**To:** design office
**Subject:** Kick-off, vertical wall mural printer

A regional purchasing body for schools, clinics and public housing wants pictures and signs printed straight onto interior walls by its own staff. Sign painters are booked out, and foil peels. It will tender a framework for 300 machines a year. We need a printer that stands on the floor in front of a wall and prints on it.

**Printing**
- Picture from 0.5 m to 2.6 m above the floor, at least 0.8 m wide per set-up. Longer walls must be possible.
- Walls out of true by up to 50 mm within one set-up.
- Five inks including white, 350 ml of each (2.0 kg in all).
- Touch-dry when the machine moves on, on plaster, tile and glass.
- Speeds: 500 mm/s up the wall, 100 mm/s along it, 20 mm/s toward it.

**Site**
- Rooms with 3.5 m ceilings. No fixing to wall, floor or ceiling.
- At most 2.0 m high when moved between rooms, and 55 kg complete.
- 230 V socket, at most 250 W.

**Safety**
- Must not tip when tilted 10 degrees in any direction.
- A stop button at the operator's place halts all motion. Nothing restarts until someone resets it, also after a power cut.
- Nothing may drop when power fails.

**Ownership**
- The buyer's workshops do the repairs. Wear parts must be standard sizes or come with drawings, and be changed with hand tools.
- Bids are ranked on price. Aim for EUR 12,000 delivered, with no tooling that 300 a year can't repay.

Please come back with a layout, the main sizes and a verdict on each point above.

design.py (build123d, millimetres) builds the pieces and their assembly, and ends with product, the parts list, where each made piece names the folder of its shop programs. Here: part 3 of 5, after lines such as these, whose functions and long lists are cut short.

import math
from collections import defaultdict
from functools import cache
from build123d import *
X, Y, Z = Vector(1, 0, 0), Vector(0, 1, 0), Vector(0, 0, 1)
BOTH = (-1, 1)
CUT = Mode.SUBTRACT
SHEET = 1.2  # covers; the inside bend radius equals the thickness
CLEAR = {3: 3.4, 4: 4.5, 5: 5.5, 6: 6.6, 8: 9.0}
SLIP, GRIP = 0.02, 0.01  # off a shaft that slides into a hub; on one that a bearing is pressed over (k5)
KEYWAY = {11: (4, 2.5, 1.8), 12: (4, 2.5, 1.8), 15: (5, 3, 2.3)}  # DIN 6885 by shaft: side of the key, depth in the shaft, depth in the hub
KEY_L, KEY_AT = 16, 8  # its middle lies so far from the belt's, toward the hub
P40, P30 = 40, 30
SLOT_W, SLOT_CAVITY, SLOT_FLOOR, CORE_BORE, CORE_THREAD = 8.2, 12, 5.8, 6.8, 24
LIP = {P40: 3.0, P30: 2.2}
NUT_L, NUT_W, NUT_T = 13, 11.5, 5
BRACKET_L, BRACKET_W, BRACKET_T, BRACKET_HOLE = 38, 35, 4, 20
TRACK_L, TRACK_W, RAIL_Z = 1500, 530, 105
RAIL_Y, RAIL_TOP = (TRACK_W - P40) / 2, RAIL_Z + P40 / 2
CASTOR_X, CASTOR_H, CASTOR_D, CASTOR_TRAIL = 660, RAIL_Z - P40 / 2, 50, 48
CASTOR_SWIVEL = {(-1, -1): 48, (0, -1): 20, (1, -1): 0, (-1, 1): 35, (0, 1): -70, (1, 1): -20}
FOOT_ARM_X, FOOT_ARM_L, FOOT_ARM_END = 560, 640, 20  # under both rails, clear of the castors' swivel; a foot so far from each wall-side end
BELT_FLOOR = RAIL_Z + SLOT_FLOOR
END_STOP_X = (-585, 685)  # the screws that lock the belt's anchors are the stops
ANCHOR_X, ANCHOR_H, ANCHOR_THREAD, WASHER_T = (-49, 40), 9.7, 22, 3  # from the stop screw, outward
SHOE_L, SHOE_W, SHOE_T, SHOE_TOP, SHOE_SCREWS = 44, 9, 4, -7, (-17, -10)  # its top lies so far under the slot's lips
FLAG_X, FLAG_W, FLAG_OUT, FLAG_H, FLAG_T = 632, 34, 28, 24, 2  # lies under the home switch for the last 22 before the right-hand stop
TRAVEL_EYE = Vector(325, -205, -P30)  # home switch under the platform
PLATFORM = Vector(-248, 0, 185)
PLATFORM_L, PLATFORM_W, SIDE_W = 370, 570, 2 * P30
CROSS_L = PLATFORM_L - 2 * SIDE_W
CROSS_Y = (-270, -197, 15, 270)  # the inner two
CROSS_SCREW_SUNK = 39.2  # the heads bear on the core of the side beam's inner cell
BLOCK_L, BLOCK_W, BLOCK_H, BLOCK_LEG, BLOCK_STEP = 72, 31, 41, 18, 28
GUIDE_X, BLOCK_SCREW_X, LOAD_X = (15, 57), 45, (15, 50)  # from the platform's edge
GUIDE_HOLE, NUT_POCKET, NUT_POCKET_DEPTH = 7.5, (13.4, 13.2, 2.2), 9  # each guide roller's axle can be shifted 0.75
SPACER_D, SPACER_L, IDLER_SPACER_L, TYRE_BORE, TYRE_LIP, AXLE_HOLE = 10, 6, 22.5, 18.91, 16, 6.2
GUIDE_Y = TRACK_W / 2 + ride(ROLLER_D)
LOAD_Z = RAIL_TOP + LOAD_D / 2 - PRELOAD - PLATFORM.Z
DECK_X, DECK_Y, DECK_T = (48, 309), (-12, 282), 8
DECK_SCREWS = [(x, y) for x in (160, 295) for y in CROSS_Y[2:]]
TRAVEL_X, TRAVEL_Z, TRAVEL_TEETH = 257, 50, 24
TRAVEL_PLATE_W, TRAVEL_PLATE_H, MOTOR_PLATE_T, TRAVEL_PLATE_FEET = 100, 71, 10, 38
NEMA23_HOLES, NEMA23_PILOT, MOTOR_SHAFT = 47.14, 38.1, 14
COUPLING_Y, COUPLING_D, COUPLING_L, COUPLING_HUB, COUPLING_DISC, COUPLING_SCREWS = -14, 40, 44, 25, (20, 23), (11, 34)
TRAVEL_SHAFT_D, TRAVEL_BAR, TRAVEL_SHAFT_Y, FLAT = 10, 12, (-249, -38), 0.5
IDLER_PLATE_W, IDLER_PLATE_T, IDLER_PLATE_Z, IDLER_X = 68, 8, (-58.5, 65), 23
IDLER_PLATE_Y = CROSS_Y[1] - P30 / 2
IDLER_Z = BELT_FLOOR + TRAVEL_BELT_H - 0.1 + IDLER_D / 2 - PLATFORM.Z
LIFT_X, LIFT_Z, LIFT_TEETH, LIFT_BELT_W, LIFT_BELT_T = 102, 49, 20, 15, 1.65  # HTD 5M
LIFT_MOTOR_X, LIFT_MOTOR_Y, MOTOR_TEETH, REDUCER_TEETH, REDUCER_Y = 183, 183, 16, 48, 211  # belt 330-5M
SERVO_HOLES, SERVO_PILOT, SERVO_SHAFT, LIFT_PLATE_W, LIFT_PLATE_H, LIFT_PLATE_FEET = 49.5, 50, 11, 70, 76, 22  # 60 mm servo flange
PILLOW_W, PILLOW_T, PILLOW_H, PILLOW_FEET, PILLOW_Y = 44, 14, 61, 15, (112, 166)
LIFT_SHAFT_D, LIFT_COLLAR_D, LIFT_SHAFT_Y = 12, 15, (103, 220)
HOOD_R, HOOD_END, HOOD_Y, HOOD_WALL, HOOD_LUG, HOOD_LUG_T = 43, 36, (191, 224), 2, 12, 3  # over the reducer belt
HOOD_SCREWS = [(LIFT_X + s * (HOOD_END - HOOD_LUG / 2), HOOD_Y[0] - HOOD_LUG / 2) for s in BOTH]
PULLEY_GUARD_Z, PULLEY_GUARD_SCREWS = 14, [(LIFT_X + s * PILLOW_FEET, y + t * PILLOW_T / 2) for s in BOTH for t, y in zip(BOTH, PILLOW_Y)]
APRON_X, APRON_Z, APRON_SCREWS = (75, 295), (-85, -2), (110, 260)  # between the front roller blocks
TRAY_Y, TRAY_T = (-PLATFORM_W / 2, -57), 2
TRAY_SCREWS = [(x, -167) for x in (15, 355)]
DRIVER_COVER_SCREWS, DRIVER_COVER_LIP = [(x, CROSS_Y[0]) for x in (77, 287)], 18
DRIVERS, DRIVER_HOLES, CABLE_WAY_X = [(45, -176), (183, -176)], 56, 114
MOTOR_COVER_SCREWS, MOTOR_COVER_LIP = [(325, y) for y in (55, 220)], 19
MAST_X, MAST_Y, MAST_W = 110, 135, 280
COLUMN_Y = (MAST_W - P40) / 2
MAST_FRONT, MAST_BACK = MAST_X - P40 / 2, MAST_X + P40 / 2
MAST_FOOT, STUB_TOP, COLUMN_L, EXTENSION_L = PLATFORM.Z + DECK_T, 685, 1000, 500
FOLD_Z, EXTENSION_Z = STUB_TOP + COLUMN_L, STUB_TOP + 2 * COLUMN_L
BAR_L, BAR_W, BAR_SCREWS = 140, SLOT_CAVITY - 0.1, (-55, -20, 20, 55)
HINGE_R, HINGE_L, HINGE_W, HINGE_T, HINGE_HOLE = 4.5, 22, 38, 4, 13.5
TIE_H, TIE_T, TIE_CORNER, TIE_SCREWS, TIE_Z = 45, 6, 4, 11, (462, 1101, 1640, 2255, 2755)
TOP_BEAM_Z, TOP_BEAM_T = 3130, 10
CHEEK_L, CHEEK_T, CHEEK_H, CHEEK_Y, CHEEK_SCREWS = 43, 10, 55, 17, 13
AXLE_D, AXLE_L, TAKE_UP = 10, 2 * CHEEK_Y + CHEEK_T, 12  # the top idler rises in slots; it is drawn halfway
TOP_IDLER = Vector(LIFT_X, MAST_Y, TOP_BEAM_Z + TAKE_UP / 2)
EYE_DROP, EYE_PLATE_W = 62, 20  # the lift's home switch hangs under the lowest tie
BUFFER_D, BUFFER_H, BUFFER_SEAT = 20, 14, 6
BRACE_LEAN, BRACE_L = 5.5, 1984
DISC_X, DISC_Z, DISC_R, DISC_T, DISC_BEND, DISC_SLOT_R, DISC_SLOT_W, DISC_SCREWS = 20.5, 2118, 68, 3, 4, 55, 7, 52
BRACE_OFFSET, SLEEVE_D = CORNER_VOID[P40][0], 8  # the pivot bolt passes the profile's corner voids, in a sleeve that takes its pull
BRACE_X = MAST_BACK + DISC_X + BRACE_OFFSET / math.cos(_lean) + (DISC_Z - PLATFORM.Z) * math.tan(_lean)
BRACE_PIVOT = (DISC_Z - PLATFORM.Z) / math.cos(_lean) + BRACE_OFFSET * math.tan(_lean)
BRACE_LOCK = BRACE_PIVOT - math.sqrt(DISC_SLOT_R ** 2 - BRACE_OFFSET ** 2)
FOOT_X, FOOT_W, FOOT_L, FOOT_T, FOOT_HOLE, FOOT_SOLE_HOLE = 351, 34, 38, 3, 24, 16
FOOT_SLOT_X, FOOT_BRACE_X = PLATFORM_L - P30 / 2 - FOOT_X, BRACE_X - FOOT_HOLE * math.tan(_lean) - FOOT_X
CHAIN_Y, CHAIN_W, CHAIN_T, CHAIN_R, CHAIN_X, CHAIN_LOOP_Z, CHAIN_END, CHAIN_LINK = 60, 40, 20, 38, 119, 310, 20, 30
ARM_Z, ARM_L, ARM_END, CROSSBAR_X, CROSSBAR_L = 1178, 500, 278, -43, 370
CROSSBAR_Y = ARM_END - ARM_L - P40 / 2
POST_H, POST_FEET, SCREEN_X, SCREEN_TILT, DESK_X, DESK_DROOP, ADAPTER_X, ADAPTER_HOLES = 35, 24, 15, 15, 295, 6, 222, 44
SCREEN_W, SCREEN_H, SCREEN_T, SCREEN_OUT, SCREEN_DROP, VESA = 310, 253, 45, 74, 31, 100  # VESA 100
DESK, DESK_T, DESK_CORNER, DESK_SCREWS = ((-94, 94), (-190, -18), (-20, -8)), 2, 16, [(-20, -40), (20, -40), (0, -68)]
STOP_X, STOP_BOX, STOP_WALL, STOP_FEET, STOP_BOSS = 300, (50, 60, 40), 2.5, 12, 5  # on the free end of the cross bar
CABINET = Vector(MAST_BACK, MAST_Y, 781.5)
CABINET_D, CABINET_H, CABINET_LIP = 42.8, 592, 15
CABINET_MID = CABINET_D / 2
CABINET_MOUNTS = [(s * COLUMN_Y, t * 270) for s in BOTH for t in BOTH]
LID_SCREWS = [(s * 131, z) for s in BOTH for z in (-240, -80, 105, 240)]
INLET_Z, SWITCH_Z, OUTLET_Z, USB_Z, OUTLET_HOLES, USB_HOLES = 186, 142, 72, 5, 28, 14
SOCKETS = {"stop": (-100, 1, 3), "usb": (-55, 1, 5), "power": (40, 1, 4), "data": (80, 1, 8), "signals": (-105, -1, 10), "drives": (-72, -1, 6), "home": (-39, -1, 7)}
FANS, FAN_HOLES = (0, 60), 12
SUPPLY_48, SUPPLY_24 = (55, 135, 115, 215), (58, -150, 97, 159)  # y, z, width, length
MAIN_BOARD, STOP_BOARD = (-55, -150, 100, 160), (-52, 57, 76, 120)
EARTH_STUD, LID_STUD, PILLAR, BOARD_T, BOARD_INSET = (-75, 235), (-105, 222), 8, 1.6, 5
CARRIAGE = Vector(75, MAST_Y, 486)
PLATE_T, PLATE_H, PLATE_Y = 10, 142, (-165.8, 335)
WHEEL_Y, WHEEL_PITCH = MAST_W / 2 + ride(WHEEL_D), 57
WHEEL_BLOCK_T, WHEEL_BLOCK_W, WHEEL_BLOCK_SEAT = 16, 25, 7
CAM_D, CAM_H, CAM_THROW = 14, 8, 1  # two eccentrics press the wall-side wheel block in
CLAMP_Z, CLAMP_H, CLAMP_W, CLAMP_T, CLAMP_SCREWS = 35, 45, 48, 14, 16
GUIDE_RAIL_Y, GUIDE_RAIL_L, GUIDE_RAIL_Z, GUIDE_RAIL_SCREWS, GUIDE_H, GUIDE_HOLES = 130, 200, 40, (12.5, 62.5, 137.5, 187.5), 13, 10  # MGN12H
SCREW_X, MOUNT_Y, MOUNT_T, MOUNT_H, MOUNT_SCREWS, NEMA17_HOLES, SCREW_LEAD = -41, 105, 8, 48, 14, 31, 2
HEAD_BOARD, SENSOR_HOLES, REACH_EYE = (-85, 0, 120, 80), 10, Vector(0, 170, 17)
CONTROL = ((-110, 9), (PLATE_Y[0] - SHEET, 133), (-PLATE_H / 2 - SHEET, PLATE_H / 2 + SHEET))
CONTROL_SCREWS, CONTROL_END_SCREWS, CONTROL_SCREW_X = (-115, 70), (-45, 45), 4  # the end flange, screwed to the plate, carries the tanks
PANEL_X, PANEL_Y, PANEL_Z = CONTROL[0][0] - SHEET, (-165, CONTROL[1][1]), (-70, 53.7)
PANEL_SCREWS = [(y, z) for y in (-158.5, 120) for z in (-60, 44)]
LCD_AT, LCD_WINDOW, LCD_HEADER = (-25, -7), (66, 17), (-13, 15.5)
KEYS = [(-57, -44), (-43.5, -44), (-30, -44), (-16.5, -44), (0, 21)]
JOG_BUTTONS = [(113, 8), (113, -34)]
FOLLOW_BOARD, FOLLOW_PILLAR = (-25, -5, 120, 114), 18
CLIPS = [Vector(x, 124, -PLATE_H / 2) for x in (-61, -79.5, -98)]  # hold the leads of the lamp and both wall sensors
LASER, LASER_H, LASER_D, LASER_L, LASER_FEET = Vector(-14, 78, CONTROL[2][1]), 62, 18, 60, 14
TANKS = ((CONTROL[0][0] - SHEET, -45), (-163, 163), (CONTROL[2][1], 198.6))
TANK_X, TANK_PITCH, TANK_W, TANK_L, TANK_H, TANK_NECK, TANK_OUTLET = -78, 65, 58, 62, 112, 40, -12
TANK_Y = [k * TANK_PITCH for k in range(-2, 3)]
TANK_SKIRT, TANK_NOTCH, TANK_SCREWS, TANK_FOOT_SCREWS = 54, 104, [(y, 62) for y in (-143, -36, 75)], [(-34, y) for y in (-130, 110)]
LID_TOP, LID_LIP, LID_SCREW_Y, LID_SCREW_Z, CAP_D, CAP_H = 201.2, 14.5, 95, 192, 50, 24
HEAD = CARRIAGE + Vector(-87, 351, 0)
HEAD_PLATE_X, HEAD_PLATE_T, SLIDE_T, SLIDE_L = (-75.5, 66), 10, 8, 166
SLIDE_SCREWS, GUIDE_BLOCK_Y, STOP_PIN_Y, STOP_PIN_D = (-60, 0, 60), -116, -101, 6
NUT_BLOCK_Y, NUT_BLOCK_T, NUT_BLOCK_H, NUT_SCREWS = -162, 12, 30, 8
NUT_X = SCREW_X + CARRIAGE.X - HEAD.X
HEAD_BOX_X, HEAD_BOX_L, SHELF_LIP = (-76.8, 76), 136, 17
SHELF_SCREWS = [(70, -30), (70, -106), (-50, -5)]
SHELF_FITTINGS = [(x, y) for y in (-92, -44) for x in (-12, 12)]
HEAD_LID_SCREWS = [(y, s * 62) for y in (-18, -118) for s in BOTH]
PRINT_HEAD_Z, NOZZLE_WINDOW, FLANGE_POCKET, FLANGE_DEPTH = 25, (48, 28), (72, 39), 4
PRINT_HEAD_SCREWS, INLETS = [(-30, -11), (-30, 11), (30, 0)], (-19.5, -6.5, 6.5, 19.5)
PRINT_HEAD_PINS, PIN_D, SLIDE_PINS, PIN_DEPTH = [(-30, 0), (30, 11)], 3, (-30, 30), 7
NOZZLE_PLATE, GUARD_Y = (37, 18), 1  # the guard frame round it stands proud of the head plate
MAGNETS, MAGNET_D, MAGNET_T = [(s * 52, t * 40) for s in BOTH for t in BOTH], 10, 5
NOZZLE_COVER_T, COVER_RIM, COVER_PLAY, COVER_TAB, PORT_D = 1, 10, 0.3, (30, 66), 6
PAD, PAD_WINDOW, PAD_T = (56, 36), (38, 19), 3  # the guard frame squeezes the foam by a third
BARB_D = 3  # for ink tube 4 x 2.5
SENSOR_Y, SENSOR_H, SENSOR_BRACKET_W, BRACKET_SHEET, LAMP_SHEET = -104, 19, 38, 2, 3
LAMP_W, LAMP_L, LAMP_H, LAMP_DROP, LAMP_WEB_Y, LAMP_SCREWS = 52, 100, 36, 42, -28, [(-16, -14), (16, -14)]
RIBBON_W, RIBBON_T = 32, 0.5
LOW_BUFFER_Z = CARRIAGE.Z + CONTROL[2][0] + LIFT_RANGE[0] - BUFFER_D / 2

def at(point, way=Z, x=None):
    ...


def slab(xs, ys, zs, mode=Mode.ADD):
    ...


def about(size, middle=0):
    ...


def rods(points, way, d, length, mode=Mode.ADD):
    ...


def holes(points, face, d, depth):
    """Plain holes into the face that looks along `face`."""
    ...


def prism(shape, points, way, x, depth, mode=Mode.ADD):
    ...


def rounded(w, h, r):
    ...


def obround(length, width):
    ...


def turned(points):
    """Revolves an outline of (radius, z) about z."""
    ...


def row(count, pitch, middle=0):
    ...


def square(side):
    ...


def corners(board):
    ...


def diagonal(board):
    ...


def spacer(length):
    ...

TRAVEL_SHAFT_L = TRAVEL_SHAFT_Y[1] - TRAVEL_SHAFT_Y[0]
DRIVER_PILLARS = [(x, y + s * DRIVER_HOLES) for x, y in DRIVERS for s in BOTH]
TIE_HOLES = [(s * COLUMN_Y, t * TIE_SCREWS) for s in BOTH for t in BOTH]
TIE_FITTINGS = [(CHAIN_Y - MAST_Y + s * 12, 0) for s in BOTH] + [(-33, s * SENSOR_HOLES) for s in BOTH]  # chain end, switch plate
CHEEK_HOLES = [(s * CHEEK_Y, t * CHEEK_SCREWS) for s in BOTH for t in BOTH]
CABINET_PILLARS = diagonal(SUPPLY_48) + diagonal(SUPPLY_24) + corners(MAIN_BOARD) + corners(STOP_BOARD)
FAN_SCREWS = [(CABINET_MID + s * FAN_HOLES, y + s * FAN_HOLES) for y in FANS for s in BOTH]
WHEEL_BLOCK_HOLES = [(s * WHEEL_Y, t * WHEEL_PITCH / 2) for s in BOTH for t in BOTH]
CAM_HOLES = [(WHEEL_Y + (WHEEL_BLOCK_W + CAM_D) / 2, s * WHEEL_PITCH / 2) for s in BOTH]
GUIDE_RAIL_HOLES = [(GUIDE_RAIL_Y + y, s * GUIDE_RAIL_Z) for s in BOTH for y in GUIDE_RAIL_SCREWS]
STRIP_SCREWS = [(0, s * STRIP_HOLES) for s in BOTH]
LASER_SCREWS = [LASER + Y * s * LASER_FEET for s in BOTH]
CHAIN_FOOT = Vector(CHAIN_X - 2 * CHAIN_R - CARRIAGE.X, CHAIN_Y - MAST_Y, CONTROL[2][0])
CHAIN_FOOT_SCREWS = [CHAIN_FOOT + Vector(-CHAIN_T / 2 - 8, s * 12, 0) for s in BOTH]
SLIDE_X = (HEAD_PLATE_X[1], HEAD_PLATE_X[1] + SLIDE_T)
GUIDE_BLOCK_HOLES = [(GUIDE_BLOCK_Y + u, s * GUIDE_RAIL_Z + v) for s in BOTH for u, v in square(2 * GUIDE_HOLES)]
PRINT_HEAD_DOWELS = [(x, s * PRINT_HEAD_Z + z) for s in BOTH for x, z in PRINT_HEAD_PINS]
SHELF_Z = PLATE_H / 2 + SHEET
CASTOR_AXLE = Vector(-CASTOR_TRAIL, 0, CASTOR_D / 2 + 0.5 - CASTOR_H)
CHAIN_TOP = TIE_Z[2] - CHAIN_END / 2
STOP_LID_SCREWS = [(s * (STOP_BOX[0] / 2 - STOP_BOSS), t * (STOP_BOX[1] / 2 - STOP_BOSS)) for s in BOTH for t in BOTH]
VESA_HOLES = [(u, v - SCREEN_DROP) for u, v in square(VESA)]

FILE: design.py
def make_suction_port():  # takes a syringe's tip (ISO 80369-7)
    with BuildPart() as p:
        turned([(0.8, -0.8), (5, -0.8), (5, 0), (PORT_D / 2 - 0.05, 0), (PORT_D / 2 - 0.05, 5), (2.15, 5), (2, 0), (0.8, 0)])
    return p.part


def make_tank_cap():
    with BuildPart() as p:
        turned([(TANK_NECK / 2, 0), (CAP_D / 2, 0), (CAP_D / 2, CAP_H - 2), (CAP_D / 2 - 2, CAP_H), (0.5, CAP_H), (0.5, CAP_H - 3), (TANK_NECK / 2, CAP_H - 3)])
        holes([(0, 0, CAP_H)], Z, 24, 0.6)  # seat of the colour's label
        with Locations((0, 0, CAP_H / 2 + 4)):
            with PolarLocations(CAP_D / 2 + 0.6, 20):
                Cylinder(1.5, CAP_H, mode=CUT)
    return p.part


HEAD_BACK, FLANGE_Y = -60, FLANGE_DEPTH - HEAD_PLATE_T


def make_print_head():
    with BuildPart() as p:
        prism(rounded(FLANGE_POCKET[0] - 2, FLANGE_POCKET[1] - 2, 4), [(0, FLANGE_Y, 0)], -Y, X, 3)
        prism(rounded(NOZZLE_WINDOW[0] - 2, NOZZLE_WINDOW[1] - 2, 4), [(0, FLANGE_Y, 0)], Y, X, GUARD_Y - FLANGE_Y)
        prism(rounded(*NOZZLE_PLATE, 1), [(0, GUARD_Y, 0)], -Y, X, 0.3, CUT)
        slab(about(52), (HEAD_BACK, FLANGE_Y), about(34))
        rods([(x, HEAD_BACK, 0) for x in INLETS], -Y, 3, 7)
        slab((-26, RIBBON_WAY[-1][0]), about(RIBBON_T, RIBBON_WAY[-1][1] + RIBBON_T / 2), about(RIBBON_W), CUT)  # push-in socket
        for z in row(4, 5):
            slab(about(34), (GUARD_Y - 0.5, GUARD_Y), about(0.6, z), CUT)  # nozzle rows
        holes([(x, FLANGE_Y, z) for x, z in PRINT_HEAD_SCREWS], Y, CLEAR[3], 3)
        hole, slot = ((x, FLANGE_Y, z) for x, z in PRINT_HEAD_PINS)
        holes([hole], Y, PIN_D + SLIP, 3)
        prism(obround(PIN_D + 1, PIN_D + SLIP), [slot], -Y, X, 3, CUT)
    return p.part


def damper(outlets):
    with BuildPart() as p:
        prism(rounded(outlets[-1] - outlets[0] + 11, 24, 2), [(0, 0, 0)], -Y, X, 30)
        rods([(0, -30, 0)], -Y, BARB_D, 6)
        holes([(x, 0, 0) for x in outlets], Y, 3, 8)
    return p.part


def make_lamp():
    with BuildPart() as p:
        prism(rounded(LAMP_W, LAMP_H, 2), [(0, 0, -LAMP_H / 2)], -Y, X, LAMP_L)
        slab(about(34), (-1, 0), about(17, -LAMP_H / 2 - 4), CUT)
        for s in BOTH:
            for z in row(6, 4, -LAMP_H / 2):
                slab((s * (LAMP_W / 2 - 2), s * LAMP_W), (-44, -14), about(2, z), CUT)  # cooling slots
        holes([(x, y, 0) for x, y in LAMP_SCREWS], Z, 3, 8)
        rods([(0, -LAMP_L, -LAMP_H / 2)], -Y, 13, 14)  # plug
    return p.part


def make_lamp_window():
    with BuildPart() as p:
        slab(about(34), (-1, 0), about(17, -LAMP_H / 2 - 4))
    return p.part


def make_wall_sensor():
    with BuildPart() as p:
        turned([(0, -52), (5, -52), (8.5, -48), (9, -36), (9, 12), (7, 12), (7, 11), (0, 11)])
    return p.part


RIBBON_WAY = [(5, -260), (5, -216), (-59, -136), (-59, -38), (-21, -38)]


def make_ribbon():
    """From inside the control box to the print head's socket."""  # its slack loop is among the cables
    with BuildPart() as p:
        with BuildSketch():
            with BuildLine():
                FilletPolyline(*RIBBON_WAY, radius=14)
                offset(amount=RIBBON_T, side=Side.LEFT)
            make_face()
        extrude(amount=RIBBON_W / 2, both=True)
    return p.part


# ================================================================ putting it together
PLACES, BODIES, JOINS, PROFILES, ROLLERS, END_STOPS = defaultdict(list), defaultdict(list), [], [], [], []


class Unit:
    """A group that is built aside. It notes each copy's place and body, and the steps that put it in."""

    def __init__(self, datum, body):
        self.datum, self.body, self.steps = Vector(datum), body, []

    def copy(self, piece, place=(0, 0, 0), body=None):
        PLACES[piece].append(Pos(self.datum) * (place if isinstance(place, Location) else Pos(Vector(place))))
        name = f"{piece}-{len(PLACES[piece])}"
        BODIES[body or self.body].append(name)
        return name

    def step(self, names, way=Z, travel=30, **how):
        self.steps.append({"put": names, **(how or ({"from": list(way), "travel": travel} if self.steps else {}))})
        return names

    def put(self, piece, place=(0, 0, 0), way=Z, travel=30, body=None, join=None, **how):
        name = self.step([self.copy(piece, place, body)], way, travel, **how)[0]
        if join:
            JOINS.append([name, *join])
        return name

    def aside(self, name, way=Z, travel=30, datum=None, body=None):
        unit = Unit(self.datum if datum is None else datum, body or self.body)
        self.steps.append({"group": name, "steps": unit.steps})
        self.steps.append({"put": ["@" + name], **({"from": list(way), "travel": travel} if len(self.steps) > 1 else {})})
        return unit

    def profile(self, piece, place, length, way=Z, travel=50, size=(P40, P40)):
        """A slotted profile, which comes with its slot nuts slid in."""
        unit = self.aside(f"{piece.lower()} {len(PLACES[piece]) + 1} with its nuts", way, travel)
        name = unit.put(piece, place)
        PROFILES.append((unit, PLACES[piece][-1], length, size))
        return name

    def slot_nut(self, d, point, face):
        """Its leaf spring keeps it where it is slid to, in upright slots too."""  # the spring is not drawn
        for unit, place, length, (w, h) in PROFILES:
            plane = Plane(place)
            p, n = plane.to_local_coords(self.datum + point), Vector(face.dot(plane.x_dir), face.dot(plane.y_dir))
            if 0 < p.Z < length and abs(p.X) < w / 2 + 0.01 and abs(p.Y) < h / 2 + 0.01 and abs(p.X * n.X + p.Y * n.Y - abs(n.X) * w / 2 - abs(n.Y) * h / 2) < 0.01:
                name = self.copy(f"Slot nut M{d}", at(point - face * LIP[h], face, plane.z_dir))
                step = {"put": [name], "from": list(plane.z_dir * (1 if p.Z > length / 2 else -1)), "travel": round(min(p.Z, length - p.Z) + NUT_L, 1)}
                unit.steps[1:] = sorted(unit.steps[1:] + [step], key=lambda s: -s["travel"])  # the deepest nut goes in first
                return name
        raise ValueError(f"no slot at {point}")

    def screws(self, kind, d, length, points, face, grip=None, body=None, **how):
        """With grip: each goes through so much, into a slot nut. Axle screws, and set screws on shafts, get medium thread locker."""
        if grip is not None:
            for p in points:
                self.slot_nut(d, Vector(p) - face * grip, face)
        return self.step([self.copy(f"{kind} screw M{d}x{length}", at(p, face), body) for p in points], face, length + 2, **how)

    def clinch(self, sheet, points, face, **how):
        for name in self.step([self.copy("Clinch nut", at(p, face)) for p in points], face, 4, **how):
            JOINS.append([name, sheet, "press"])

    def pillars(self, sheet, length, points, face):
        for name in self.step([self.copy(f"Standoff M3x{length}", at(p, face)) for p in points], -face, length + 2):
            JOINS.append([name, sheet, "press"])

    def bracket(self, corner, a, b, grips=(BRACKET_T, BRACKET_T)):
        self.put("Corner bracket", at(corner, a.cross(b), a), (a + b).normalized())
        for leg, face, grip in zip((a, b), (b, a), grips):
            self.screws("Cap", 6, 12 if grip else 10, [Vector(corner) + leg * BRACKET_HOLE + face * BRACKET_T], face, grip, path=[list(face * 14), list((a + b) * 30)])

    def bearing(self, size, place, way, seat_in, outer_body, inner_body, travel=14):
        outer, inner = self.step([self.copy(f"Bearing {size} outer", place, outer_body), self.copy(f"Bearing {size} inner", place, inner_body)], way, travel)
        JOINS.append([outer, seat_in, "press"])
        return inner

    def roller(self, piece, point, face, runs_on, joint, screw=25, grip=None, spacer=("Wheel spacer", SPACER_L), middle=3):
        body, foot = f"{piece.lower()} {len(PLACES[piece]) + 1}", Vector(point) + face * spacer[1]
        self.put(spacer[0], at(point, face), face, 10)
        unit = self.aside(body, face, 12)
        name = unit.put(piece, at(foot + face * middle, face), body=body)
        unit.bearing("626", at(foot, face), face, name, body, self.body)
        if piece != "Belt idler":
            unit.put("Circlip", at(foot + face * 6, face), face, 8, body)
        self.screws("Cap", 6, screw, [foot + face * 6], face, grip, path=[list(face * (screw + 8)), [0, 0, -60]])
        ROLLERS.append((body, self.body, self.datum + foot + face * middle, face, name, runs_on, joint))

    def keyed(self, piece, point, way, body, d, reach=13):
        """A pulley. On the lift a parallel key carries the torque, and the set screw bears on the key; on the travel shaft it bears on a flat."""
        bears = d / 2 - FLAT
        if d in KEYWAY:
            side, depth, _ = KEYWAY[d]
            self.put(f"Parallel key {side}", at(Vector(point) + way * KEY_AT + Z * (d / 2 - depth), Z, Y), Z, 8, body)
            bears = d / 2 - depth + side
        self.put(piece, at(point, way, Z), way if piece == "Lift pulley" else -way, 50, body)
        self.screws("Set", 5, 5, [Vector(point) + way * reach + Z * (bears + 5)], Z, body=body)

    def earth(self, sheet, point, way):
        self.put("Earth stud", at(point, way), -way, 12, join=(sheet, "press"))
        self.put("Earth lug", at(Vector(point) + way * SHEET, way), way, 12)
        self.put("Lock nut M4", at(Vector(point) + way * (SHEET + 0.8), way), way, 12)

    def through_wall(self, piece, d, point, face, wall=SHEET, x=None, travel=20):
        """A part with a threaded neck, and its nut behind the wall."""
        self.put(piece, at(point, face), face, travel)
        self.put(f"Thin nut M{d}", at(Vector(point) - face * wall, -face, x), -face, travel - 4)


MAST = Vector(PLATFORM.X, 0, 0)
COLUMNS = [(s, MAST_Y + s * COLUMN_Y) for s in BOTH]


def build_track(shop):
    # A further frame is joined end to end by splice bars in the rails' bottom slots; its top and outer slots run on unbroken,
    # and the anchors, with a longer belt, move to the new ends
    shop.profile("Rail", at((-TRACK_L / 2, -RAIL_Y, RAIL_Z), X, Y), TRACK_L)
    for s in BOTH:
        shop.profile("End member", at((s * (TRACK_L - P40) / 2, P40 - TRACK_W / 2, RAIL_Z), Y, X), TRACK_W - 2 * P40, Y)
    shop.profile("Rail", at((-TRACK_L / 2, RAIL_Y, RAIL_Z), X, Y), TRACK_L, Y)
    for s in BOTH:
        for t in BOTH:
            shop.bracket((s * (TRACK_L / 2 - P40), t * (TRACK_W / 2 - P40), RAIL_Z), X * -s, Y * -t)
    for s in BOTH:
        shop.profile("Foot arm", at((s * FOOT_ARM_X, -TRACK_W / 2, CASTOR_H - P40 / 2), Y, X), FOOT_ARM_L, -Z)
        for t in BOTH:
            shop.bracket((s * (FOOT_ARM_X - P40 / 2), t * RAIL_Y, CASTOR_H), X * -s, -Z)
        foot = Vector(s * FOOT_ARM_X, FOOT_ARM_L - FOOT_ARM_END - TRACK_W / 2, CASTOR_H - P40)
        shop.slot_nut(8, foot, -Z)
        shop.put("Arm foot", foot, -Z, 45)
    for (k, s), swivel in CASTOR_SWIVEL.items():
        stem = Vector(k * CASTOR_X, s * RAIL_Y, CASTOR_H)
        place = Location(stem, (0, 0, swivel))
        shop.slot_nut(8, stem, -Z)  # the machine stands on the castors' feet; their swivels and wheels, free only for moving it, are fixed
        shop.step([shop.copy("Castor fork", place), *(shop.copy(piece, place * at(CASTOR_AXLE, Y)) for piece in ("Castor tyre", "Castor hub"))], -Z, 15)
    flag = Vector(FLAG_X, P40 / 2 - RAIL_Y, RAIL_Z)
    shop.put("Home flag", flag, Y)
    shop.screws("Button", 6, 10, [flag + Y * FLAG_T], Y, FLAG_T)


def build_anchors(shop):
    """The left one is locked; the right one is drawn out until the belt has 110 N, and locked in turn."""
    for s, stop in zip(BOTH, END_STOP_X):
        top = Vector(stop, -RAIL_Y, RAIL_TOP)
        anchor = shop.aside("left belt anchor" if s < 0 else "right belt anchor", X * s, TRACK_L / 2 - s * stop - ANCHOR_X[0] + 5, top - Z * LIP[P40])
        for piece in ("Belt anchor", "Belt shoe"):
            anchor.put(piece, Rot(0, 0, 90 - 90 * s), -Z)
        anchor.screws("Flat", 3, 10, [(s * x, 0, SHOE_TOP - SHOE_T) for x in SHOE_SCREWS], -Z)
        if s > 0:
            tail = Vector(TRACK_L / 2, -RAIL_Y, RAIL_TOP - LIP[P40] - ANCHOR_H / 2)
            shop.put("Thick washer", at(tail, X), X, 5)
            shop.screws("Cap", 5, 40, [tail + X * 2], X)
        shop.put("Stop washer", top, Z, 5)
        END_STOPS.extend(shop.screws("Cap", 6, 12, [top + Z * WASHER_T], Z))
    shop.put("Travel belt", (0, -RAIL_Y, BELT_FLOOR), in_place="threaded")

def build_platform(shop):
    frame = shop.aside("platform frame", -X, TRACK_L / 2 + PLATFORM.X + PLATFORM_L + 20, PLATFORM, "platform")
    mid, end = -P30 / 2, PLATFORM_W / 2
    frame.profile("Side beam", at((SIDE_W / 2, -end, mid), Y, -X), PLATFORM_W, size=(SIDE_W, P30))
    for y in CROSS_Y:
        frame.profile("Cross beam", at((SIDE_W, y, mid), X, Y), CROSS_L, X, size=(P30, P30))
    frame.profile("Side beam", at((PLATFORM_L - SIDE_W / 2, -end, mid), Y, X), PLATFORM_W, X, size=(SIDE_W, P30))
    for s, edge in zip(BOTH, (0, PLATFORM_L)):
        frame.screws("Cap", 8, 40, [(edge - s * CROSS_SCREW_SUNK, y, mid) for y in CROSS_Y], X * s)
    front = IDLER_PLATE_Y - IDLER_PLATE_T
    frame.put("Idler plate", (TRAVEL_X, IDLER_PLATE_Y, 0), Z, 130)
    frame.screws("Cap", 6, 16, [(TRAVEL_X + s * IDLER_X, front, mid) for s in BOTH], -Y, IDLER_PLATE_T)
    for s in BOTH:
        frame.roller("Belt idler", (TRAVEL_X + s * IDLER_X, front, IDLER_Z), -Y, "Travel belt-1", "travel", 35, spacer=("Idler spacer", IDLER_SPACER_L), middle=2.5)
    for s, edge in zip(BOTH, (0, PLATFORM_L)):
        for t, rail in zip(BOTH, ("Rail-1", "Rail-2")):
            under = -P30 - BLOCK_H
            block = frame.aside(f"{'left' if s < 0 else 'right'} {'front' if t < 0 else 'rear'} roller block", -Z)
            block.put("Roller block" if s == t else "Mirrored roller block", Location((edge, t * end, -P30), (0, 0, 90 + 90 * t)))
            block.put("Slot nut M6", at((edge - s * GUIDE_X[1], t * GUIDE_Y, -P30 - NUT_POCKET_DEPTH), -Z, X), Z, 12)
            frame.screws("Cap", 6, 40, [(edge - s * BLOCK_SCREW_X, t * GUIDE_Y, under + 8)], -Z, BLOCK_H - 8)
            frame.roller("Guide roller", (edge - s * GUIDE_X[0], t * GUIDE_Y, under), -Z, rail, "travel", 60, BLOCK_H + 12)
            frame.roller("Guide roller", (edge - s * GUIDE_X[1], t * GUIDE_Y, under), -Z, rail, "travel", 50)
            for x in LOAD_X:
                frame.roller("Load roller", (edge - s * x, t * (end - BLOCK_W), LOAD_Z), Y * -t, rail, "travel")
    frame.put("Home switch", at(TRAVEL_EYE, -Z, Y), -Z)  # sees the home flag
    frame.screws("Button", 4, 12, [TRAVEL_EYE + Vector(0, s * SENSOR_HOLES, -6) for s in BOTH], -Z, 6)

    deck = shop.aside("deck", Z, 40, PLATFORM, "platform")
    deck.put("Deck")
    inner_rings = []
    for s, y in zip(BOTH, PILLOW_Y):
        block = deck.aside("front bearing block" if s < 0 else "rear bearing block", Y * s, 60)
        name = block.put("Bearing block", Location((LIFT_X, y, DECK_T), (0, 0, 90 - 90 * s)))
        inner_rings.append(block.bearing("6001", at((LIFT_X, y, LIFT_Z), Y * s), Y * -s, name, "platform", "lift shaft"))
        deck.screws("Cap", 5, 20, [(LIFT_X + t * PILLOW_FEET, y + s * PILLOW_T / 2, 0) for t in BOTH], -Z)
        if s < 0:
            deck.put("Lift shaft", at((LIFT_X, LIFT_SHAFT_Y[0], LIFT_Z), Y, Z), Y, 15, "lift shaft")
            deck.keyed("Lift pulley", (LIFT_X, MAST_Y, LIFT_Z), Y, "lift shaft", LIFT_COLLAR_D)
    JOINS.extend([name, "Lift shaft-1", "press"] for name in inner_rings)
    deck.keyed("Reducer pulley", (LIFT_X, REDUCER_Y, LIFT_Z), -Y, "lift shaft", LIFT_SHAFT_D)
    motor, face = deck.aside("lift motor", Z, 90), at((LIFT_MOTOR_X, LIFT_MOTOR_Y, LIFT_Z), Y, Z)
    motor.put("Lift motor plate", (LIFT_MOTOR_X, LIFT_MOTOR_Y, DECK_T))
    motor.step([motor.copy("Lift motor", at(face.position, Y, -Z)), motor.copy("Lift motor shaft", face, "lift rotor")], -Y, 35)
    motor.screws("Cap", 5, 16, [face.position + Vector(u, -7, v) for u, v in square(SERVO_HOLES)], -Y)
    motor.keyed("Motor pulley", (LIFT_MOTOR_X, REDUCER_Y, LIFT_Z), -Y, "lift rotor", SERVO_SHAFT)
    feet = [Vector(LIFT_MOTOR_X + s * LIFT_PLATE_FEET, LIFT_MOTOR_Y + MOTOR_PLATE_T / 2, 0) for s in BOTH]
    deck.step([deck.copy("Thick washer", at(p, -Z)) for p in feet], -Z, 5)
    deck.screws("Cap", 5, 16, [p - Z * 2 for p in feet], -Z)
    deck.put("Reducer belt", at((LIFT_X, REDUCER_Y, LIFT_Z), -Y, X), in_place="wound")  # an endless belt, slipped on before the motor is drawn tight
    deck.put("Belt hood", (LIFT_X, 0, DECK_T), Z, 90)
    deck.screws("Button", 4, 10, [(x, y, DECK_T + HOOD_LUG_T) for x, y in HOOD_SCREWS], Z)
    deck.put("Pulley guard", travel=70)
    deck.screws("Button", 4, 8, [(x, y, DECK_T + PILLOW_H + SHEET) for x, y in PULLEY_GUARD_SCREWS], Z)
    deck.put("Travel motor plate", (TRAVEL_X, 0, DECK_T))
    deck.screws("Cap", 5, 20, [(TRAVEL_X + s * TRAVEL_PLATE_FEET, -MOTOR_PLATE_T / 2, 0) for s in BOTH], -Z)
    for s, y in COLUMNS:
        deck.profile("Mast stub", Pos(MAST_X, y, DECK_T), STUB_TOP - MAST_FOOT)
        deck.screws("Flat", 8, 25, [(MAST_X, y, 0)], -Z)
        deck.bracket((MAST_FRONT, y, DECK_T), -X, Z, (None, BRACKET_T))

    base = Unit(PLATFORM, "platform")
    base.steps = shop.steps
    base.screws("Button", 6, 16, [(x, y, DECK_T) for x, y in DECK_SCREWS], Z, DECK_T)
    face = Vector(TRAVEL_X, 0, TRAVEL_Z)
    base.step([base.copy("Travel motor", at(face, -Y, -Z)), base.copy("Travel motor shaft", at(face, -Y, Z), "travel shaft")], Y, 40)
    base.screws("Cap", 4, 16, [face + Vector(u, 7, v) for u, v in square(NEMA23_HOLES)], Y)
    tray = base.aside("driver tray", Z, 75)
    tray.pillars(tray.put("Driver tray"), PILLAR, [(x, y, 0) for x, y in DRIVER_PILLARS], Z)
    base.screws("Button", 4, 10, [(x, y, TRAY_T) for x, y in TRAY_SCREWS], Z, TRAY_T)
    base.put("Coupling", at(face + Y * COUPLING_Y, -Y, Z), -Y, 30, "travel shaft")
    base.put("Travel shaft", at(face + Y * TRAVEL_SHAFT_Y[0], Y, Z), -Y, TRAVEL_SHAFT_L, "travel shaft")
    inner = base.bearing("6800", at((TRAVEL_X, front, TRAVEL_Z), Y), -Y, "Idler plate-1", "platform", "travel shaft", 40)
    JOINS.append([inner, "Travel shaft-1", "press"])
    for z, d, length in zip(COUPLING_SCREWS, (MOTOR_SHAFT, TRAVEL_SHAFT_D), (12, 8)):
        base.screws("Set", 5, length, [face + Vector(0, COUPLING_Y - z, d / 2 - FLAT + length)], Z, body="travel shaft")
    base.keyed("Travel pulley", face - Y * RAIL_Y, Y, "travel shaft", TRAVEL_SHAFT_D, 8.2)
    build_anchors(shop)
    base.put("Travel belt loop", at(face - Y * RAIL_Y, -Y, X), in_place="threaded")
    base.put("Belt apron", way=-Y)
    base.screws("Button", 4, 10, [(x, -PLATFORM_W / 2 - TRAY_T, -P30 / 2) for x in APRON_SCREWS], -Y, TRAY_T)
    for piece, (x, y), turn in zip(("Lift driver", "Travel driver"), DRIVERS, (0, 180)):
        base.put(piece, Location((x, y, PILLAR), (0, 0, turn)))
        base.screws("Button", 3, 8, [(x, y + s * DRIVER_HOLES, PILLAR + 2.5) for s in BOTH], Z)
    base.put("Driver cover", travel=75)
    base.screws("Button", 4, 10, [(x, y, TRAY_T + SHEET) for x, y in DRIVER_COVER_SCREWS], Z, TRAY_T + SHEET)


def splices(z):
    """Joint and slot of each bar at that height."""
    return [(Vector(MAST_X, y, z), face) for s, y in COLUMNS for face in ((-X, X) if z == STUB_TOP else (Y * -s,))]


def fit_bars(mast, z):
    for joint, face in splices(z):
        mast.put("Splice bar", at(joint + face * (P40 / 2 - LIP[P40]), face, Z), Z, BAR_L / 2 + 5)
        mast.screws("Set", 6, 12, [joint + face * (SLOT_FLOOR + 12) + Z * k for k in BAR_SCREWS if k < 0], face)


def lengthen(mast, piece, z, length):
    for _, y in COLUMNS:
        mast.profile(piece, Pos(MAST_X, y, z), length, Z, BAR_L / 2 + 5)
    for joint, face in splices(z):
        mast.screws("Set", 6, 12, [joint + face * (SLOT_FLOOR + 12) + Z * k for k in BAR_SCREWS if k > 0], face)


def build_tie(mast, k):
    z, ((chain_a, _), (chain_b, _), (eye_y, _), _) = TIE_Z[k], TIE_FITTINGS
    tie = mast.aside(f"tie {k + 1}", X, 40, MAST + Vector(MAST_BACK, MAST_Y, z))
    tie.put("Tapped tie" if k in (0, 2) else "Cross tie")
    if k == 0:
        tie.put("Switch plate", (0, eye_y, 0), -X)
        tie.screws("Button", 4, 12, [(-TIE_T, eye_y, s * SENSOR_HOLES) for s in BOTH], -X)
        tie.put("Home switch", at((-TIE_T, eye_y, -EYE_DROP), -X, Z), -X)  # sees the carriage plate all the way from the buffer up to home, its lower edge
        tie.screws("Button", 4, 12, [(-TIE_T - 6, eye_y, s * SENSOR_HOLES - EYE_DROP) for s in BOTH], -X)
    if k == 2:
        tie.put("Chain top end", (CHAIN_X - MAST_BACK, CHAIN_Y - MAST_Y, 0), -X)
        tie.screws("Button", 4, 8, [(-3, y, 0) for y in (chain_a, chain_b)], -X)
        tie.put("Drag chain", (CHAIN_X - MAST_BACK, CHAIN_Y - MAST_Y, CHAIN_TOP - z), -Z, 12, join=("Chain top end-1", "snap"))
    mast.screws("Flat", 6, 16, [(MAST_BACK + TIE_T, MAST_Y + y, z + v) for y, v in TIE_HOLES], X, TIE_T)


def build_lower_mast(mast):
    """It is tied before the carriage goes on. Each tie is locked with a gauge across both columns, so that they run parallel."""
    fit_bars(mast, STUB_TOP)
    lengthen(mast, "Column", STUB_TOP, COLUMN_L)
    fit_bars(mast, FOLD_Z)
    for k in (2, 1):
        build_tie(mast, k)
    foot = Vector(MAST_FRONT, COLUMNS[1][1], LOW_BUFFER_Z)
    mast.put("Buffer", at(foot, -X), -X)
    mast.screws("Cap", 6, 16, [foot - X * BUFFER_SEAT], -X, BUFFER_SEAT)


def build_upper_mast(mast):
    # For transport the mast folds 170 degrees on its hinges, once the braces are unscrewed, their plates slid 100 toward the hinges,
    # the two bars over the fold slid back and the top idler let down. The fold is no driven axis, and stands locked here
    lengthen(mast, "Column", FOLD_Z, COLUMN_L)
    for s, y in COLUMNS:
        pin = (MAST_BACK + HINGE_R, y, FOLD_Z)
        mast.step([mast.copy("Lower hinge leaf", pin), mast.copy("Upper hinge leaf", pin)], X)
        mast.screws("Flat", 6, 12, [(MAST_BACK + HINGE_T, y, FOLD_Z + t * HINGE_HOLE) for t in BOTH], X, HINGE_T)
    build_tie(mast, 3)
    fit_bars(mast, EXTENSION_Z)
    lengthen(mast, "Extension", EXTENSION_Z, EXTENSION_L)
    build_tie(mast, 4)


def build_head(carriage):
    head = carriage.aside("head", -X, 40, MAST + HEAD, "head")
    slide = head.put("Slide plate")
    head.put("Stop pin", at((SLIDE_X[0], STOP_PIN_Y, 0), X), X, join=(slide, "press"))
    head.put("Nut block", (NUT_X, NUT_BLOCK_Y, 0), -X)
    head.screws("Flat", 4, 16, [(SLIDE_X[1], NUT_BLOCK_Y + NUT_BLOCK_T / 2, s * NUT_SCREWS) for s in BOTH], X)
    head.put("Lead nut", at((NUT_X, NUT_BLOCK_Y, 0), Y, Z), -Y)
    head.screws("Cap", 3, 12, [(NUT_X, NUT_BLOCK_Y - 3.5, s * NUT_SCREWS) for s in BOTH], -Y)
    pinned = head.aside("head plate with its dowels", -X)
    plate = pinned.put("Head plate")
    for z in SLIDE_PINS:
        pinned.put("Plate dowel", at((HEAD_PLATE_X[1] - PIN_DEPTH + 0.5, -HEAD_PLATE_T / 2, z), X), X, 10, join=(plate, "press"))
    for x, z in PRINT_HEAD_DOWELS:
        pinned.put("Head dowel", at((x, FLANGE_Y - 3, z), Y), -Y, 10, join=(plate, "press"))
    for x, z in MAGNETS:
        pinned.put("Magnet", at((x, -MAGNET_T, z), Y), Y, join=(plate, "glue"))
    head.screws("Cap", 4, 16, [(SLIDE_X[1], -HEAD_PLATE_T / 2, z) for z in SLIDE_SCREWS], X)
    for s, place in ((-1, Location((0, -HEAD_BOX_L, 0), (180, 0, 0))), (1, Location())):
        shelf, out = head.aside("head floor" if s < 0 else "head roof", Z * s), Z * s
        shelf.clinch(shelf.put("Head shelf", place), [(HEAD_BOX_X[0] + SHEET, y, z) for y, z in HEAD_LID_SCREWS if z * s > 0], X)
        sensor, foot = shelf.aside("lower sensor" if s < 0 else "upper sensor", out), Vector(0, SENSOR_Y, s * SHELF_Z)
        sensor.clinch(sensor.put("Sensor bracket", Location(foot, (0, 90 - 90 * s, 0))), [(x, y, s * (SHELF_Z + BRACKET_SHEET)) for x, y in SHELF_FITTINGS[:2]], out)
        eye = foot + out * SENSOR_H
        sensor.put("Wall sensor", at(eye, Y), -Y)
        sensor.put("Sensor nut", at(eye, Y, X), Y, 15)
        sensor.put("Sensor nut", at(eye - Y * BRACKET_SHEET, -Y, X), -Y, 55)
        shelf.screws("Button", 3, 6, [(x, y, s * PLATE_H / 2) for x, y in SHELF_FITTINGS[:2]], -out)
        if s < 0:
            lamp, top = shelf.aside("lamp", out), (0, 0, -SHELF_Z - LAMP_DROP)
            lamp.clinch(lamp.put("Lamp bracket", (0, 0, -SHELF_Z)), [(x, y, -SHELF_Z - LAMP_SHEET) for x, y in SHELF_FITTINGS[2:]], out)
            lamp.step([lamp.copy("UV lamp", top), lamp.copy("Lamp window", top)], out)
            lamp.screws("Button", 3, 8, [(x, y, top[2] + LAMP_SHEET) for x, y in LAMP_SCREWS], Z)
            shelf.screws("Button", 3, 8, [(x, y, -PLATE_H / 2) for x, y in SHELF_FITTINGS[2:]], Z)
        head.screws("Button", 3, 8, [(x, y, s * SHELF_Z) for x, y in SHELF_SCREWS], out)
    for s, dampers in ((-1, [("Colour damper", x) for x in INLETS]), (1, [("White damper", 0)])):
        name = head.put("Print head", (0, 0, s * PRINT_HEAD_Z), -Y, 15)
        head.screws("Cap", 3, 8, [(x, FLANGE_Y - 3, s * PRINT_HEAD_Z + z) for x, z in PRINT_HEAD_SCREWS], -Y)
        for piece, x in dampers:
            head.put(piece, (x, HEAD_BACK, s * PRINT_HEAD_Z), -Y, 10, join=(name, "press"))  # pushed on by hand over its own seal
    fitted = Unit(MAST + HEAD, "head")
    fitted.steps = carriage.steps
    fitted.screws("Cap", 3, 8, [(SLIDE_X[0] + 3, y, z) for y, z in GUIDE_BLOCK_HOLES], -X)
    return fitted


def build_carriage(mast):
    """It is lowered over the lower mast with its eccentrics backed off, which are then turned until the wheels grip."""
    carriage = mast.aside("carriage", Z, FOLD_Z - CARRIAGE.Z + 160, MAST + CARRIAGE, "carriage")
    carriage.put("Carriage plate")
    for s, column in zip(BOTH, ("Mast stub-1", "Mast stub-2")):
        carriage.put("Wheel block", (PLATE_T, s * WHEEL_Y, 0), X)
        carriage.screws("Cap", 6, 16, [(PLATE_T + WHEEL_BLOCK_SEAT, y, z) for y, z in WHEEL_BLOCK_HOLES if y * s > 0], X)
        for z in row(3, WHEEL_PITCH):
            carriage.roller("Carriage wheel", (PLATE_T + WHEEL_BLOCK_T, s * WHEEL_Y, z), X, column, "lift")
    carriage.step([carriage.copy("Eccentric", at((PLATE_T, y, z), X, Z)) for y, z in CAM_HOLES], X, 10)
    carriage.screws("Cap", 6, 16, [(PLATE_T + CAM_H, y, z) for y, z in CAM_HOLES], X)
    for s in BOTH:
        rail, block = (at((0, y, s * GUIDE_RAIL_Z), Y, -Z) for y in (GUIDE_RAIL_Y, HEAD.Y - CARRIAGE.Y + GUIDE_BLOCK_Y))
        carriage.step([carriage.copy("Guide rail", rail), carriage.copy("Guide block", block, "head")], -X)
    carriage.screws("Cap", 3, 12, [(-3.5, y, z) for y, z in GUIDE_RAIL_HOLES], -X)
    carriage.put("Home switch", at(REACH_EYE, -X, Y), -X)  # looks past the lead screw, and sees the slide plate in the last 5 of its way back
    carriage.screws("Button", 4, 12, [REACH_EYE + Vector(-6, s * SENSOR_HOLES, 0) for s in BOTH], -X)
    head = build_head(carriage)
    motor, face = carriage.aside("reach motor", -Y, 80), at((SCREW_X, MOUNT_Y, 0), Y, Z)
    motor.put("Reach motor mount", (0, MOUNT_Y, 0))
    motor.step([motor.copy("Reach motor", at(face.position, Y, -X)), motor.copy("Lead screw", face, "lead screw")], -Y, 155)
    motor.screws("Cap", 3, 12, [(SCREW_X + u, MOUNT_Y + MOUNT_T, v) for u, v in square(NEMA17_HOLES)], Y)
    carriage.screws("Flat", 4, 20, [(PLATE_T, MOUNT_Y + MOUNT_T / 2, s * MOUNT_SCREWS) for s in BOTH], X)
    carriage.put("Head board", at((0, *HEAD_BOARD[:2]), -X, Y), -X)
    carriage.screws("Cap", 3, 16, [(-6 - BOARD_T, y, z) for y, z in corners(HEAD_BOARD)], -X)
    carriage.put("Terminal strip", at((0, 0, 0), -X, Z), -X)
    carriage.screws("Button", 4, 12, [(-5, y, z) for y, z in STRIP_SCREWS], -X)
    for k, s in enumerate(BOTH, 1):
        head.put("Ribbon cable", (0, 0, s * PRINT_HEAD_Z), join=(f"Print head-{k}", "press"), in_place="threaded")  # a push-in socket
    head.put("Head lid", way=-X)
    head.screws("Button", 3, 6, [(HEAD_BOX_X[0] - SHEET, y, z) for y, z in HEAD_LID_SCREWS], -X)

    (face, _), _, (floor, roof) = CONTROL
    control = carriage.aside("control box", -X, 125)
    cover = control.put("Control cover")
    control.clinch(cover, [(face + SHEET, y, z) for y, z in TANK_SCREWS + PANEL_SCREWS], X)
    control.clinch(cover, [(x, y, roof - SHEET) for x, y in TANK_FOOT_SCREWS], -Z)
    control.clinch(cover, [p + Z * SHEET for p in CHAIN_FOOT_SCREWS], Z)
    control.clinch(cover, [p - Z * SHEET for p in LASER_SCREWS], -Z)
    for piece, point in zip(("Lamp lead clip", "Sensor lead clip", "Sensor lead clip"), CLIPS):
        control.put(piece, point, Z, 10, join=(cover, "glue"))
    for y in TANK_Y:
        control.through_wall("Ink coupling", 12, (TANK_X, y + TANK_OUTLET, roof), Z)
    for s, z in zip(BOTH, (floor, roof)):
        carriage.screws("Button", 3, 8, [(CONTROL_SCREW_X, y, z) for y in CONTROL_SCREWS], Z * s)
    carriage.screws("Button", 3, 8, [(CONTROL_SCREW_X, CONTROL[1][0], z) for z in CONTROL_END_SCREWS], -Y)
    carriage.put("Chain foot end", CHAIN_FOOT, -Z)
    carriage.screws("Button", 3, 8, [p - Z * 3 for p in CHAIN_FOOT_SCREWS], -Z)

    (x0, x1), _, _ = TANKS
    back = carriage.aside("tank back")
    back.clinch(back.put("Tank back"), [(x1 - SHEET, s * LID_SCREW_Y, LID_SCREW_Z) for s in BOTH], -X)
    carriage.screws("Button", 3, 6, [(x, y, roof + SHEET) for x, y in TANK_FOOT_SCREWS], Z)
    front = carriage.aside("tank front", -X, 70)
    front.clinch(front.put("Tank front"), [(x0 + SHEET, s * LID_SCREW_Y, LID_SCREW_Z) for s in BOTH], X)
    carriage.screws("Button", 3, 6, [(x0, y, z) for y, z in TANK_SCREWS], -X)
    for y in TANK_Y:
        carriage.put("White ink tank" if y == TANK_Y[-1] else "Ink tank", (TANK_X, y, roof), Z, 150)
    carriage.put("Tank lid")
    for s, x in zip(BOTH, (x0 - SHEET, x1 + SHEET)):
        carriage.screws("Button", 3, 6, [(x, t * LID_SCREW_Y, LID_SCREW_Z) for t in BOTH], X * s)
    carriage.step([carriage.copy("Tank cap", (TANK_X, y, LID_TOP)) for y in TANK_Y], Z, 25)
    mount = carriage.put("Laser mount", LASER)
    carriage.screws("Button", 3, 8, [p + Z * 3 for p in LASER_SCREWS], Z)
    carriage.put("Laser", at(LASER + Vector(0, 14, LASER_H), Y), Y, 55, join=(mount, "clamp"))
    cap = head.aside("nozzle cover", Y, 20, body="nozzle cover")
    sheet = cap.put("Nozzle cover")
    for s in BOTH:
        cap.put("Suction port", at((0, PAD_T, s * PRINT_HEAD_Z), Y), -Y, join=(sheet, "glue"))
        cap.put("Nozzle pad", (0, 0, s * PRINT_HEAD_Z), -Y, join=(sheet, "glue"))
    for x, z in MAGNETS:  # they land on the head plate's, and set the pads' squeeze
        cap.put("Cover magnet", at((x, 0, z), Y), -Y, join=(sheet, "glue"))


def build_panel(mast):
    """It closes the control box once the chain's leads are on their terminals."""
    carriage = Unit(MAST + CARRIAGE, "carriage")
    carriage.steps = mast.steps
    panel, top = carriage.aside("control panel", -X), PANEL_X + FOLLOW_PILLAR
    panel.pillars(panel.put("Control panel"), FOLLOW_PILLAR, [(PANEL_X, y, z) for y, z in corners(FOLLOW_BOARD)], X)
    board = panel.aside("wall-following board", X)
    name = board.put("Follow board", at((top + BOARD_T, *FOLLOW_BOARD[:2]), -X, -Y))
    board.put("Display", at((top, *LCD_AT), -X, -Y), -X, join=(name, "solder"))
    for y, z in KEYS:
        board.put("Key", at((top, y, z), -X, Y), -X, join=(name, "solder"))
    panel.screws("Button", 3, 8, [(top + BOARD_T, y, z) for y, z in corners(FOLLOW_BOARD)], X)
    for y, z in JOG_BUTTONS:
        panel.through_wall("Jog button", 12, (PANEL_X, y, z), -X, travel=24)
    carriage.screws("Button", 3, 6, [(PANEL_X, y, z) for y, z in PANEL_SCREWS], -X)


def build_lift(mast):
    top, centre = mast.aside("top beam", X, 70), Vector(MAST_BACK, MAST_Y, TOP_BEAM_Z)
    top.put("Top beam", centre)
    for s in BOTH:
        top.put("Idler cheek", centre + Y * s * CHEEK_Y, -X)
        top.screws("Cap", 5, 16, [centre + Vector(TOP_BEAM_T - 5, y, z) for y, z in CHEEK_HOLES if y * s > 0], X)
        under = Vector(LIFT_X, MAST_Y + s * CHEEK_Y, TOP_BEAM_Z - TIE_H / 2)
        top.put("Buffer", at(under, -Z), -Z)
        top.screws("Cap", 6, 16, [under - Z * BUFFER_SEAT], -Z)
    top.step([top.copy("Top idler hub", at(TOP_IDLER, Y)), top.copy("Top idler", at(TOP_IDLER, Y), "top idler")], Z, 55)
    top.put("Idler axle", at(TOP_IDLER, Y, Z), Y, AXLE_L + 2)
    top.screws("Cap", 5, 35, [(LIFT_X, MAST_Y + s * CHEEK_Y, TOP_BEAM_Z + CHEEK_H - TIE_H / 2) for s in BOTH], Z)
    mast.screws("Cap", 6, 12, [centre + Vector(TOP_BEAM_T - 6, y, z) for y, z in TIE_HOLES], X, TOP_BEAM_T - 6)
    mast.put("Lift belt", at((LIFT_X, MAST_Y, PLATFORM.Z + LIFT_Z), -Y, X), in_place="threaded")
    for s in BOTH:
        place = CARRIAGE + Vector(PLATE_T, 0, s * CLAMP_Z)
        mast.put("Belt clamp", place, body="carriage", path=[[3, 0, 0], [0, 40, 0], [60, 0, 0]])
        mast.screws("Cap", 5, 20, [place + Vector(CLAMP_T - 3, t * CLAMP_SCREWS, 0) for t in BOTH], X, body="carriage")
    build_tie(mast, 0)


def build_cabinet(mast):
    box = mast.aside("cabinet", X, 30, MAST + CABINET)
    tray, w, h = box.put("Cabinet"), MAST_W / 2, CABINET_H / 2
    for s in BOTH:
        box.clinch(tray, [(CABINET_D - SHEET, y, z) for y, z in LID_SCREWS if y * s > 0], -X, path=[[-4, 0, 0], [0, -20 * s, 0], [20, 0, 0]])
    box.pillars(tray, PILLAR, [(0, y, z) for y, z in CABINET_PILLARS], X)
    box.earth(tray, (0, *EARTH_STUD), X)
    for piece, z in (("Mains inlet", INLET_Z), ("Mains switch", SWITCH_Z)):
        box.put(piece, at((CABINET_MID, -w, z), -Y, X), -Y, join=(tray, "snap"))
    box.put("Mains outlet", at((CABINET_MID, -w, OUTLET_Z), -Y, X), path=[[0, 20, 0], [40, 0, 0]])
    box.screws("Button", 3, 6, [(CABINET_MID, -w, OUTLET_Z + s * OUTLET_HOLES) for s in BOTH], -Y)
    box.put("USB socket", at((CABINET_MID, SHEET - w, USB_Z), -Y, X), Y, 15)
    box.screws("Button", 3, 6, [(CABINET_MID, -w, USB_Z + s * USB_HOLES) for s in BOTH], -Y)
    sockets = [(Vector(CABINET_MID, y, s * h), Z * s, pins) for y, s, pins in SOCKETS.values()]
    for point, face, pins in sockets:
        box.through_wall(f"Round socket {pins}P", 16, point, face, x=Y)
    for y in FANS:
        box.put("Fan", (CABINET_MID, y, SHEET - h), X, 45)
    box.screws("Button", 3, 8, [(x, y, -h) for x, y in FAN_SCREWS], -Z)
    for piece, size, x, screws, thick in (("Drive supply", SUPPLY_48, -Y, diagonal, 2), ("Control supply", SUPPLY_24, Y, diagonal, 2),
                                          ("Main board", MAIN_BOARD, Y, corners, BOARD_T), ("Stop board", STOP_BOARD, Y, corners, BOARD_T)):
        box.put(piece, at((PILLAR, *size[:2]), X, x), X, 45)
        box.screws("Button", 3, 8, [(PILLAR + thick, y, z) for y, z in screws(size)], X)
    hung = Unit(MAST + CABINET, "platform")
    hung.steps = mast.steps
    hung.screws("Button", 6, 10, [(SHEET, y, z) for y, z in CABINET_MOUNTS], X, SHEET)
    lid = hung.aside("cabinet lid", X)
    lid.earth(lid.put("Cabinet lid", (CABINET_D, 0, 0)), (CABINET_D + SHEET, *LID_STUD), -X)
    hung.screws("Button", 3, 6, [(CABINET_D + SHEET, y, z) for y, z in LID_SCREWS], X)
    for point, face, pins in sockets:
        hung.put(f"Round plug {pins}P", at(point + face * 3, face), face, 12)
    hung.put("Adapter plug", at((CABINET_MID, -w, OUTLET_Z), -Y, X), -Y, 20, join=("Mains outlet-1", "press"))  # plugged in


def build_braces(mast):
    for s, y in COLUMNS:
        outer, place = y + s * P40 / 2, Location((BRACE_X, y, PLATFORM.Z), (0, -BRACE_LEAN, 0))
        on_plate = lambda x, z: (place * Pos(x, s * (P40 / 2 + DISC_T), z)).position
        mast.put("Brace plate", Location((MAST_BACK, outer, DISC_Z), (90 + 90 * s, 0, 0)), X)
        mast.screws("Button", 6, 12, [(MAST_BACK + DISC_T, y, DISC_Z + t * DISC_SCREWS) for t in BOTH], X, DISC_T)
        foot = Vector(FOOT_X, y - P40 / 2, PLATFORM.Z)
        mast.put("Brace foot", foot, X)
        mast.screws("Cap", 6, 10, [foot + Vector(FOOT_SLOT_X, -FOOT_SOLE_HOLE, FOOT_T)], Z, FOOT_T)
        mast.profile("Brace", place, BRACE_L, X, 100)
        mast.put("Pivot sleeve", at(on_plate(-BRACE_OFFSET, BRACE_PIVOT) - Y * s * DISC_T, Y * -s), Y * -s, P40 + 2)
        mast.screws("Button", 6, 50, [on_plate(-BRACE_OFFSET, BRACE_PIVOT)], Y * s)
        mast.put("Lock nut M6", at(on_plate(-BRACE_OFFSET, BRACE_PIVOT) - Y * s * (P40 + DISC_T), Y * -s, Z), Y * -s, 12)
        mast.screws("Cap", 6, 10, [on_plate(0, BRACE_LOCK)], Y * s, DISC_T)
        mast.screws("Cap", 6, 12, [foot + Vector(FOOT_BRACE_X, -FOOT_T, FOOT_HOLE)], -Y, FOOT_T)


SCREEN_PIVOT = Vector(SCREEN_X, CROSSBAR_Y, ARM_Z + P40 / 2 + POST_H)
DESK_PIVOT = Vector(DESK_X, CROSSBAR_Y, ARM_Z - P40 / 2 - POST_H)
SCREEN, DESK_PLACE = Location(SCREEN_PIVOT, (-SCREEN_TILT, 0, 0)), Location(DESK_PIVOT, (DESK_DROOP, 0, 0))


def build_console(mast):
    middle, top = MAST_BACK + P40 / 2, ARM_Z + P40 / 2
    mast.profile("Screen arm", at((middle, ARM_END, ARM_Z), -Y, X), ARM_L, -Y, ARM_L + 20)
    for _, y in COLUMNS:
        mast.bracket((MAST_BACK, y, top), X, Z)
    mast.profile("Cross bar", at((CROSSBAR_X, CROSSBAR_Y, ARM_Z), X, Y), CROSSBAR_L, -Y)
    for s in BOTH:
        mast.bracket((middle + s * P40 / 2, CROSSBAR_Y + P40 / 2, ARM_Z), X * s, Y)
    for s, name, pivot, place in ((1, "Screen", SCREEN_PIVOT, SCREEN), (-1, "Tray", DESK_PIVOT, DESK_PLACE)):
        foot = pivot - Z * s * POST_H
        mast.step([mast.copy(f"{name} post", at(foot, Z * s, X)), mast.copy(f"{name} leaf", place, name.lower())], Z * s)
        mast.screws("Button", 6, 12, [foot + Vector(t * POST_FEET, 0, s * 4) for t in BOTH], Z * s, 4)
    back, up = Plane(SCREEN).y_dir, Plane(DESK_PLACE).z_dir
    mast.step([mast.copy("Computer", SCREEN, "screen"), mast.copy("Touch panel", SCREEN, "screen")], -back)
    mast.screws("Button", 4, 10, [(SCREEN * Pos(u, 2 - SCREEN_OUT, v)).position for u, v in VESA_HOLES], back, body="screen")
    mast.put("Mouse tray", DESK_PLACE, up, 20, "tray")
    mast.screws("Button", 4, 8, [(DESK_PLACE * Pos(x, y, DESK[2][1])).position for x, y in DESK_SCREWS], up, body="tray")
    mast.put("Adapter", (ADAPTER_X, CROSSBAR_Y, top))
    mast.screws("Button", 4, 10, [(ADAPTER_X + s * ADAPTER_HOLES, CROSSBAR_Y, top + 2) for s in BOTH], Z, 2)
    mast.put("End cap", at((CROSSBAR_X + CROSSBAR_L, CROSSBAR_Y, ARM_Z), X, Y), X, 12, join=("Cross bar-1", "press"))


STOP = Vector(STOP_X, CROSSBAR_Y, ARM_Z + P40 / 2)

def build_stop(mast):
    """Beside the screen and over the tray, with nothing above it."""
    _, d, h = STOP_BOX
    box = mast.aside("stop box", datum=MAST + STOP)
    box.put("Stop box")
    box.through_wall("Reset button", 12, (0, -d / 2, h / 2), -Y, STOP_WALL, X, 24)
    mast.screws("Button", 4, 10, [STOP + Vector(s * STOP_FEET, 0, STOP_WALL) for s in BOTH], Z, STOP_WALL)
    lid = mast.aside("stop box lid", Z, 40, MAST + STOP + Z * h)
    lid.put("Stop box lid")
    lid.through_wall("Stop button", 16, (0, 0, STOP_WALL), Z, STOP_WALL, Y, 40)
    mast.screws("Button", 3, 8, [STOP + Vector(x, y, h + STOP_WALL) for x, y in STOP_LID_SCREWS], Z)


def build_motor_cover(mast):
    """It goes on last, and comes off between mast and braces."""
    mast.put("Motor cover", Z * PLATFORM.Z, path=[[0, 0, 60], [-3, 0, 0], [0, 0, 34], [-8.5, 0, 0], [0, -600, 0]])
    mast.screws("Button", 4, 8, [(x, y, PLATFORM.Z + SHEET) for x, y in MOTOR_COVER_SCREWS], Z, SHEET)


def build():
    shop, mast = Unit((0, 0, 0), "track"), Unit(MAST, "platform")
    mast.steps = shop.steps
    build_track(shop)
    build_platform(shop)
    for stage in (build_lower_mast, build_carriage, build_upper_mast, build_lift, build_panel, build_cabinet, build_braces, build_console, build_stop, build_motor_cover):
        stage(mast)
    return shop.steps


def copies(piece, shape):
    return [place * shape for place in PLACES[piece]]


def on(body, datum):
    return lambda *points: [(body, Vector(datum) + Vector(p)) for p in points]
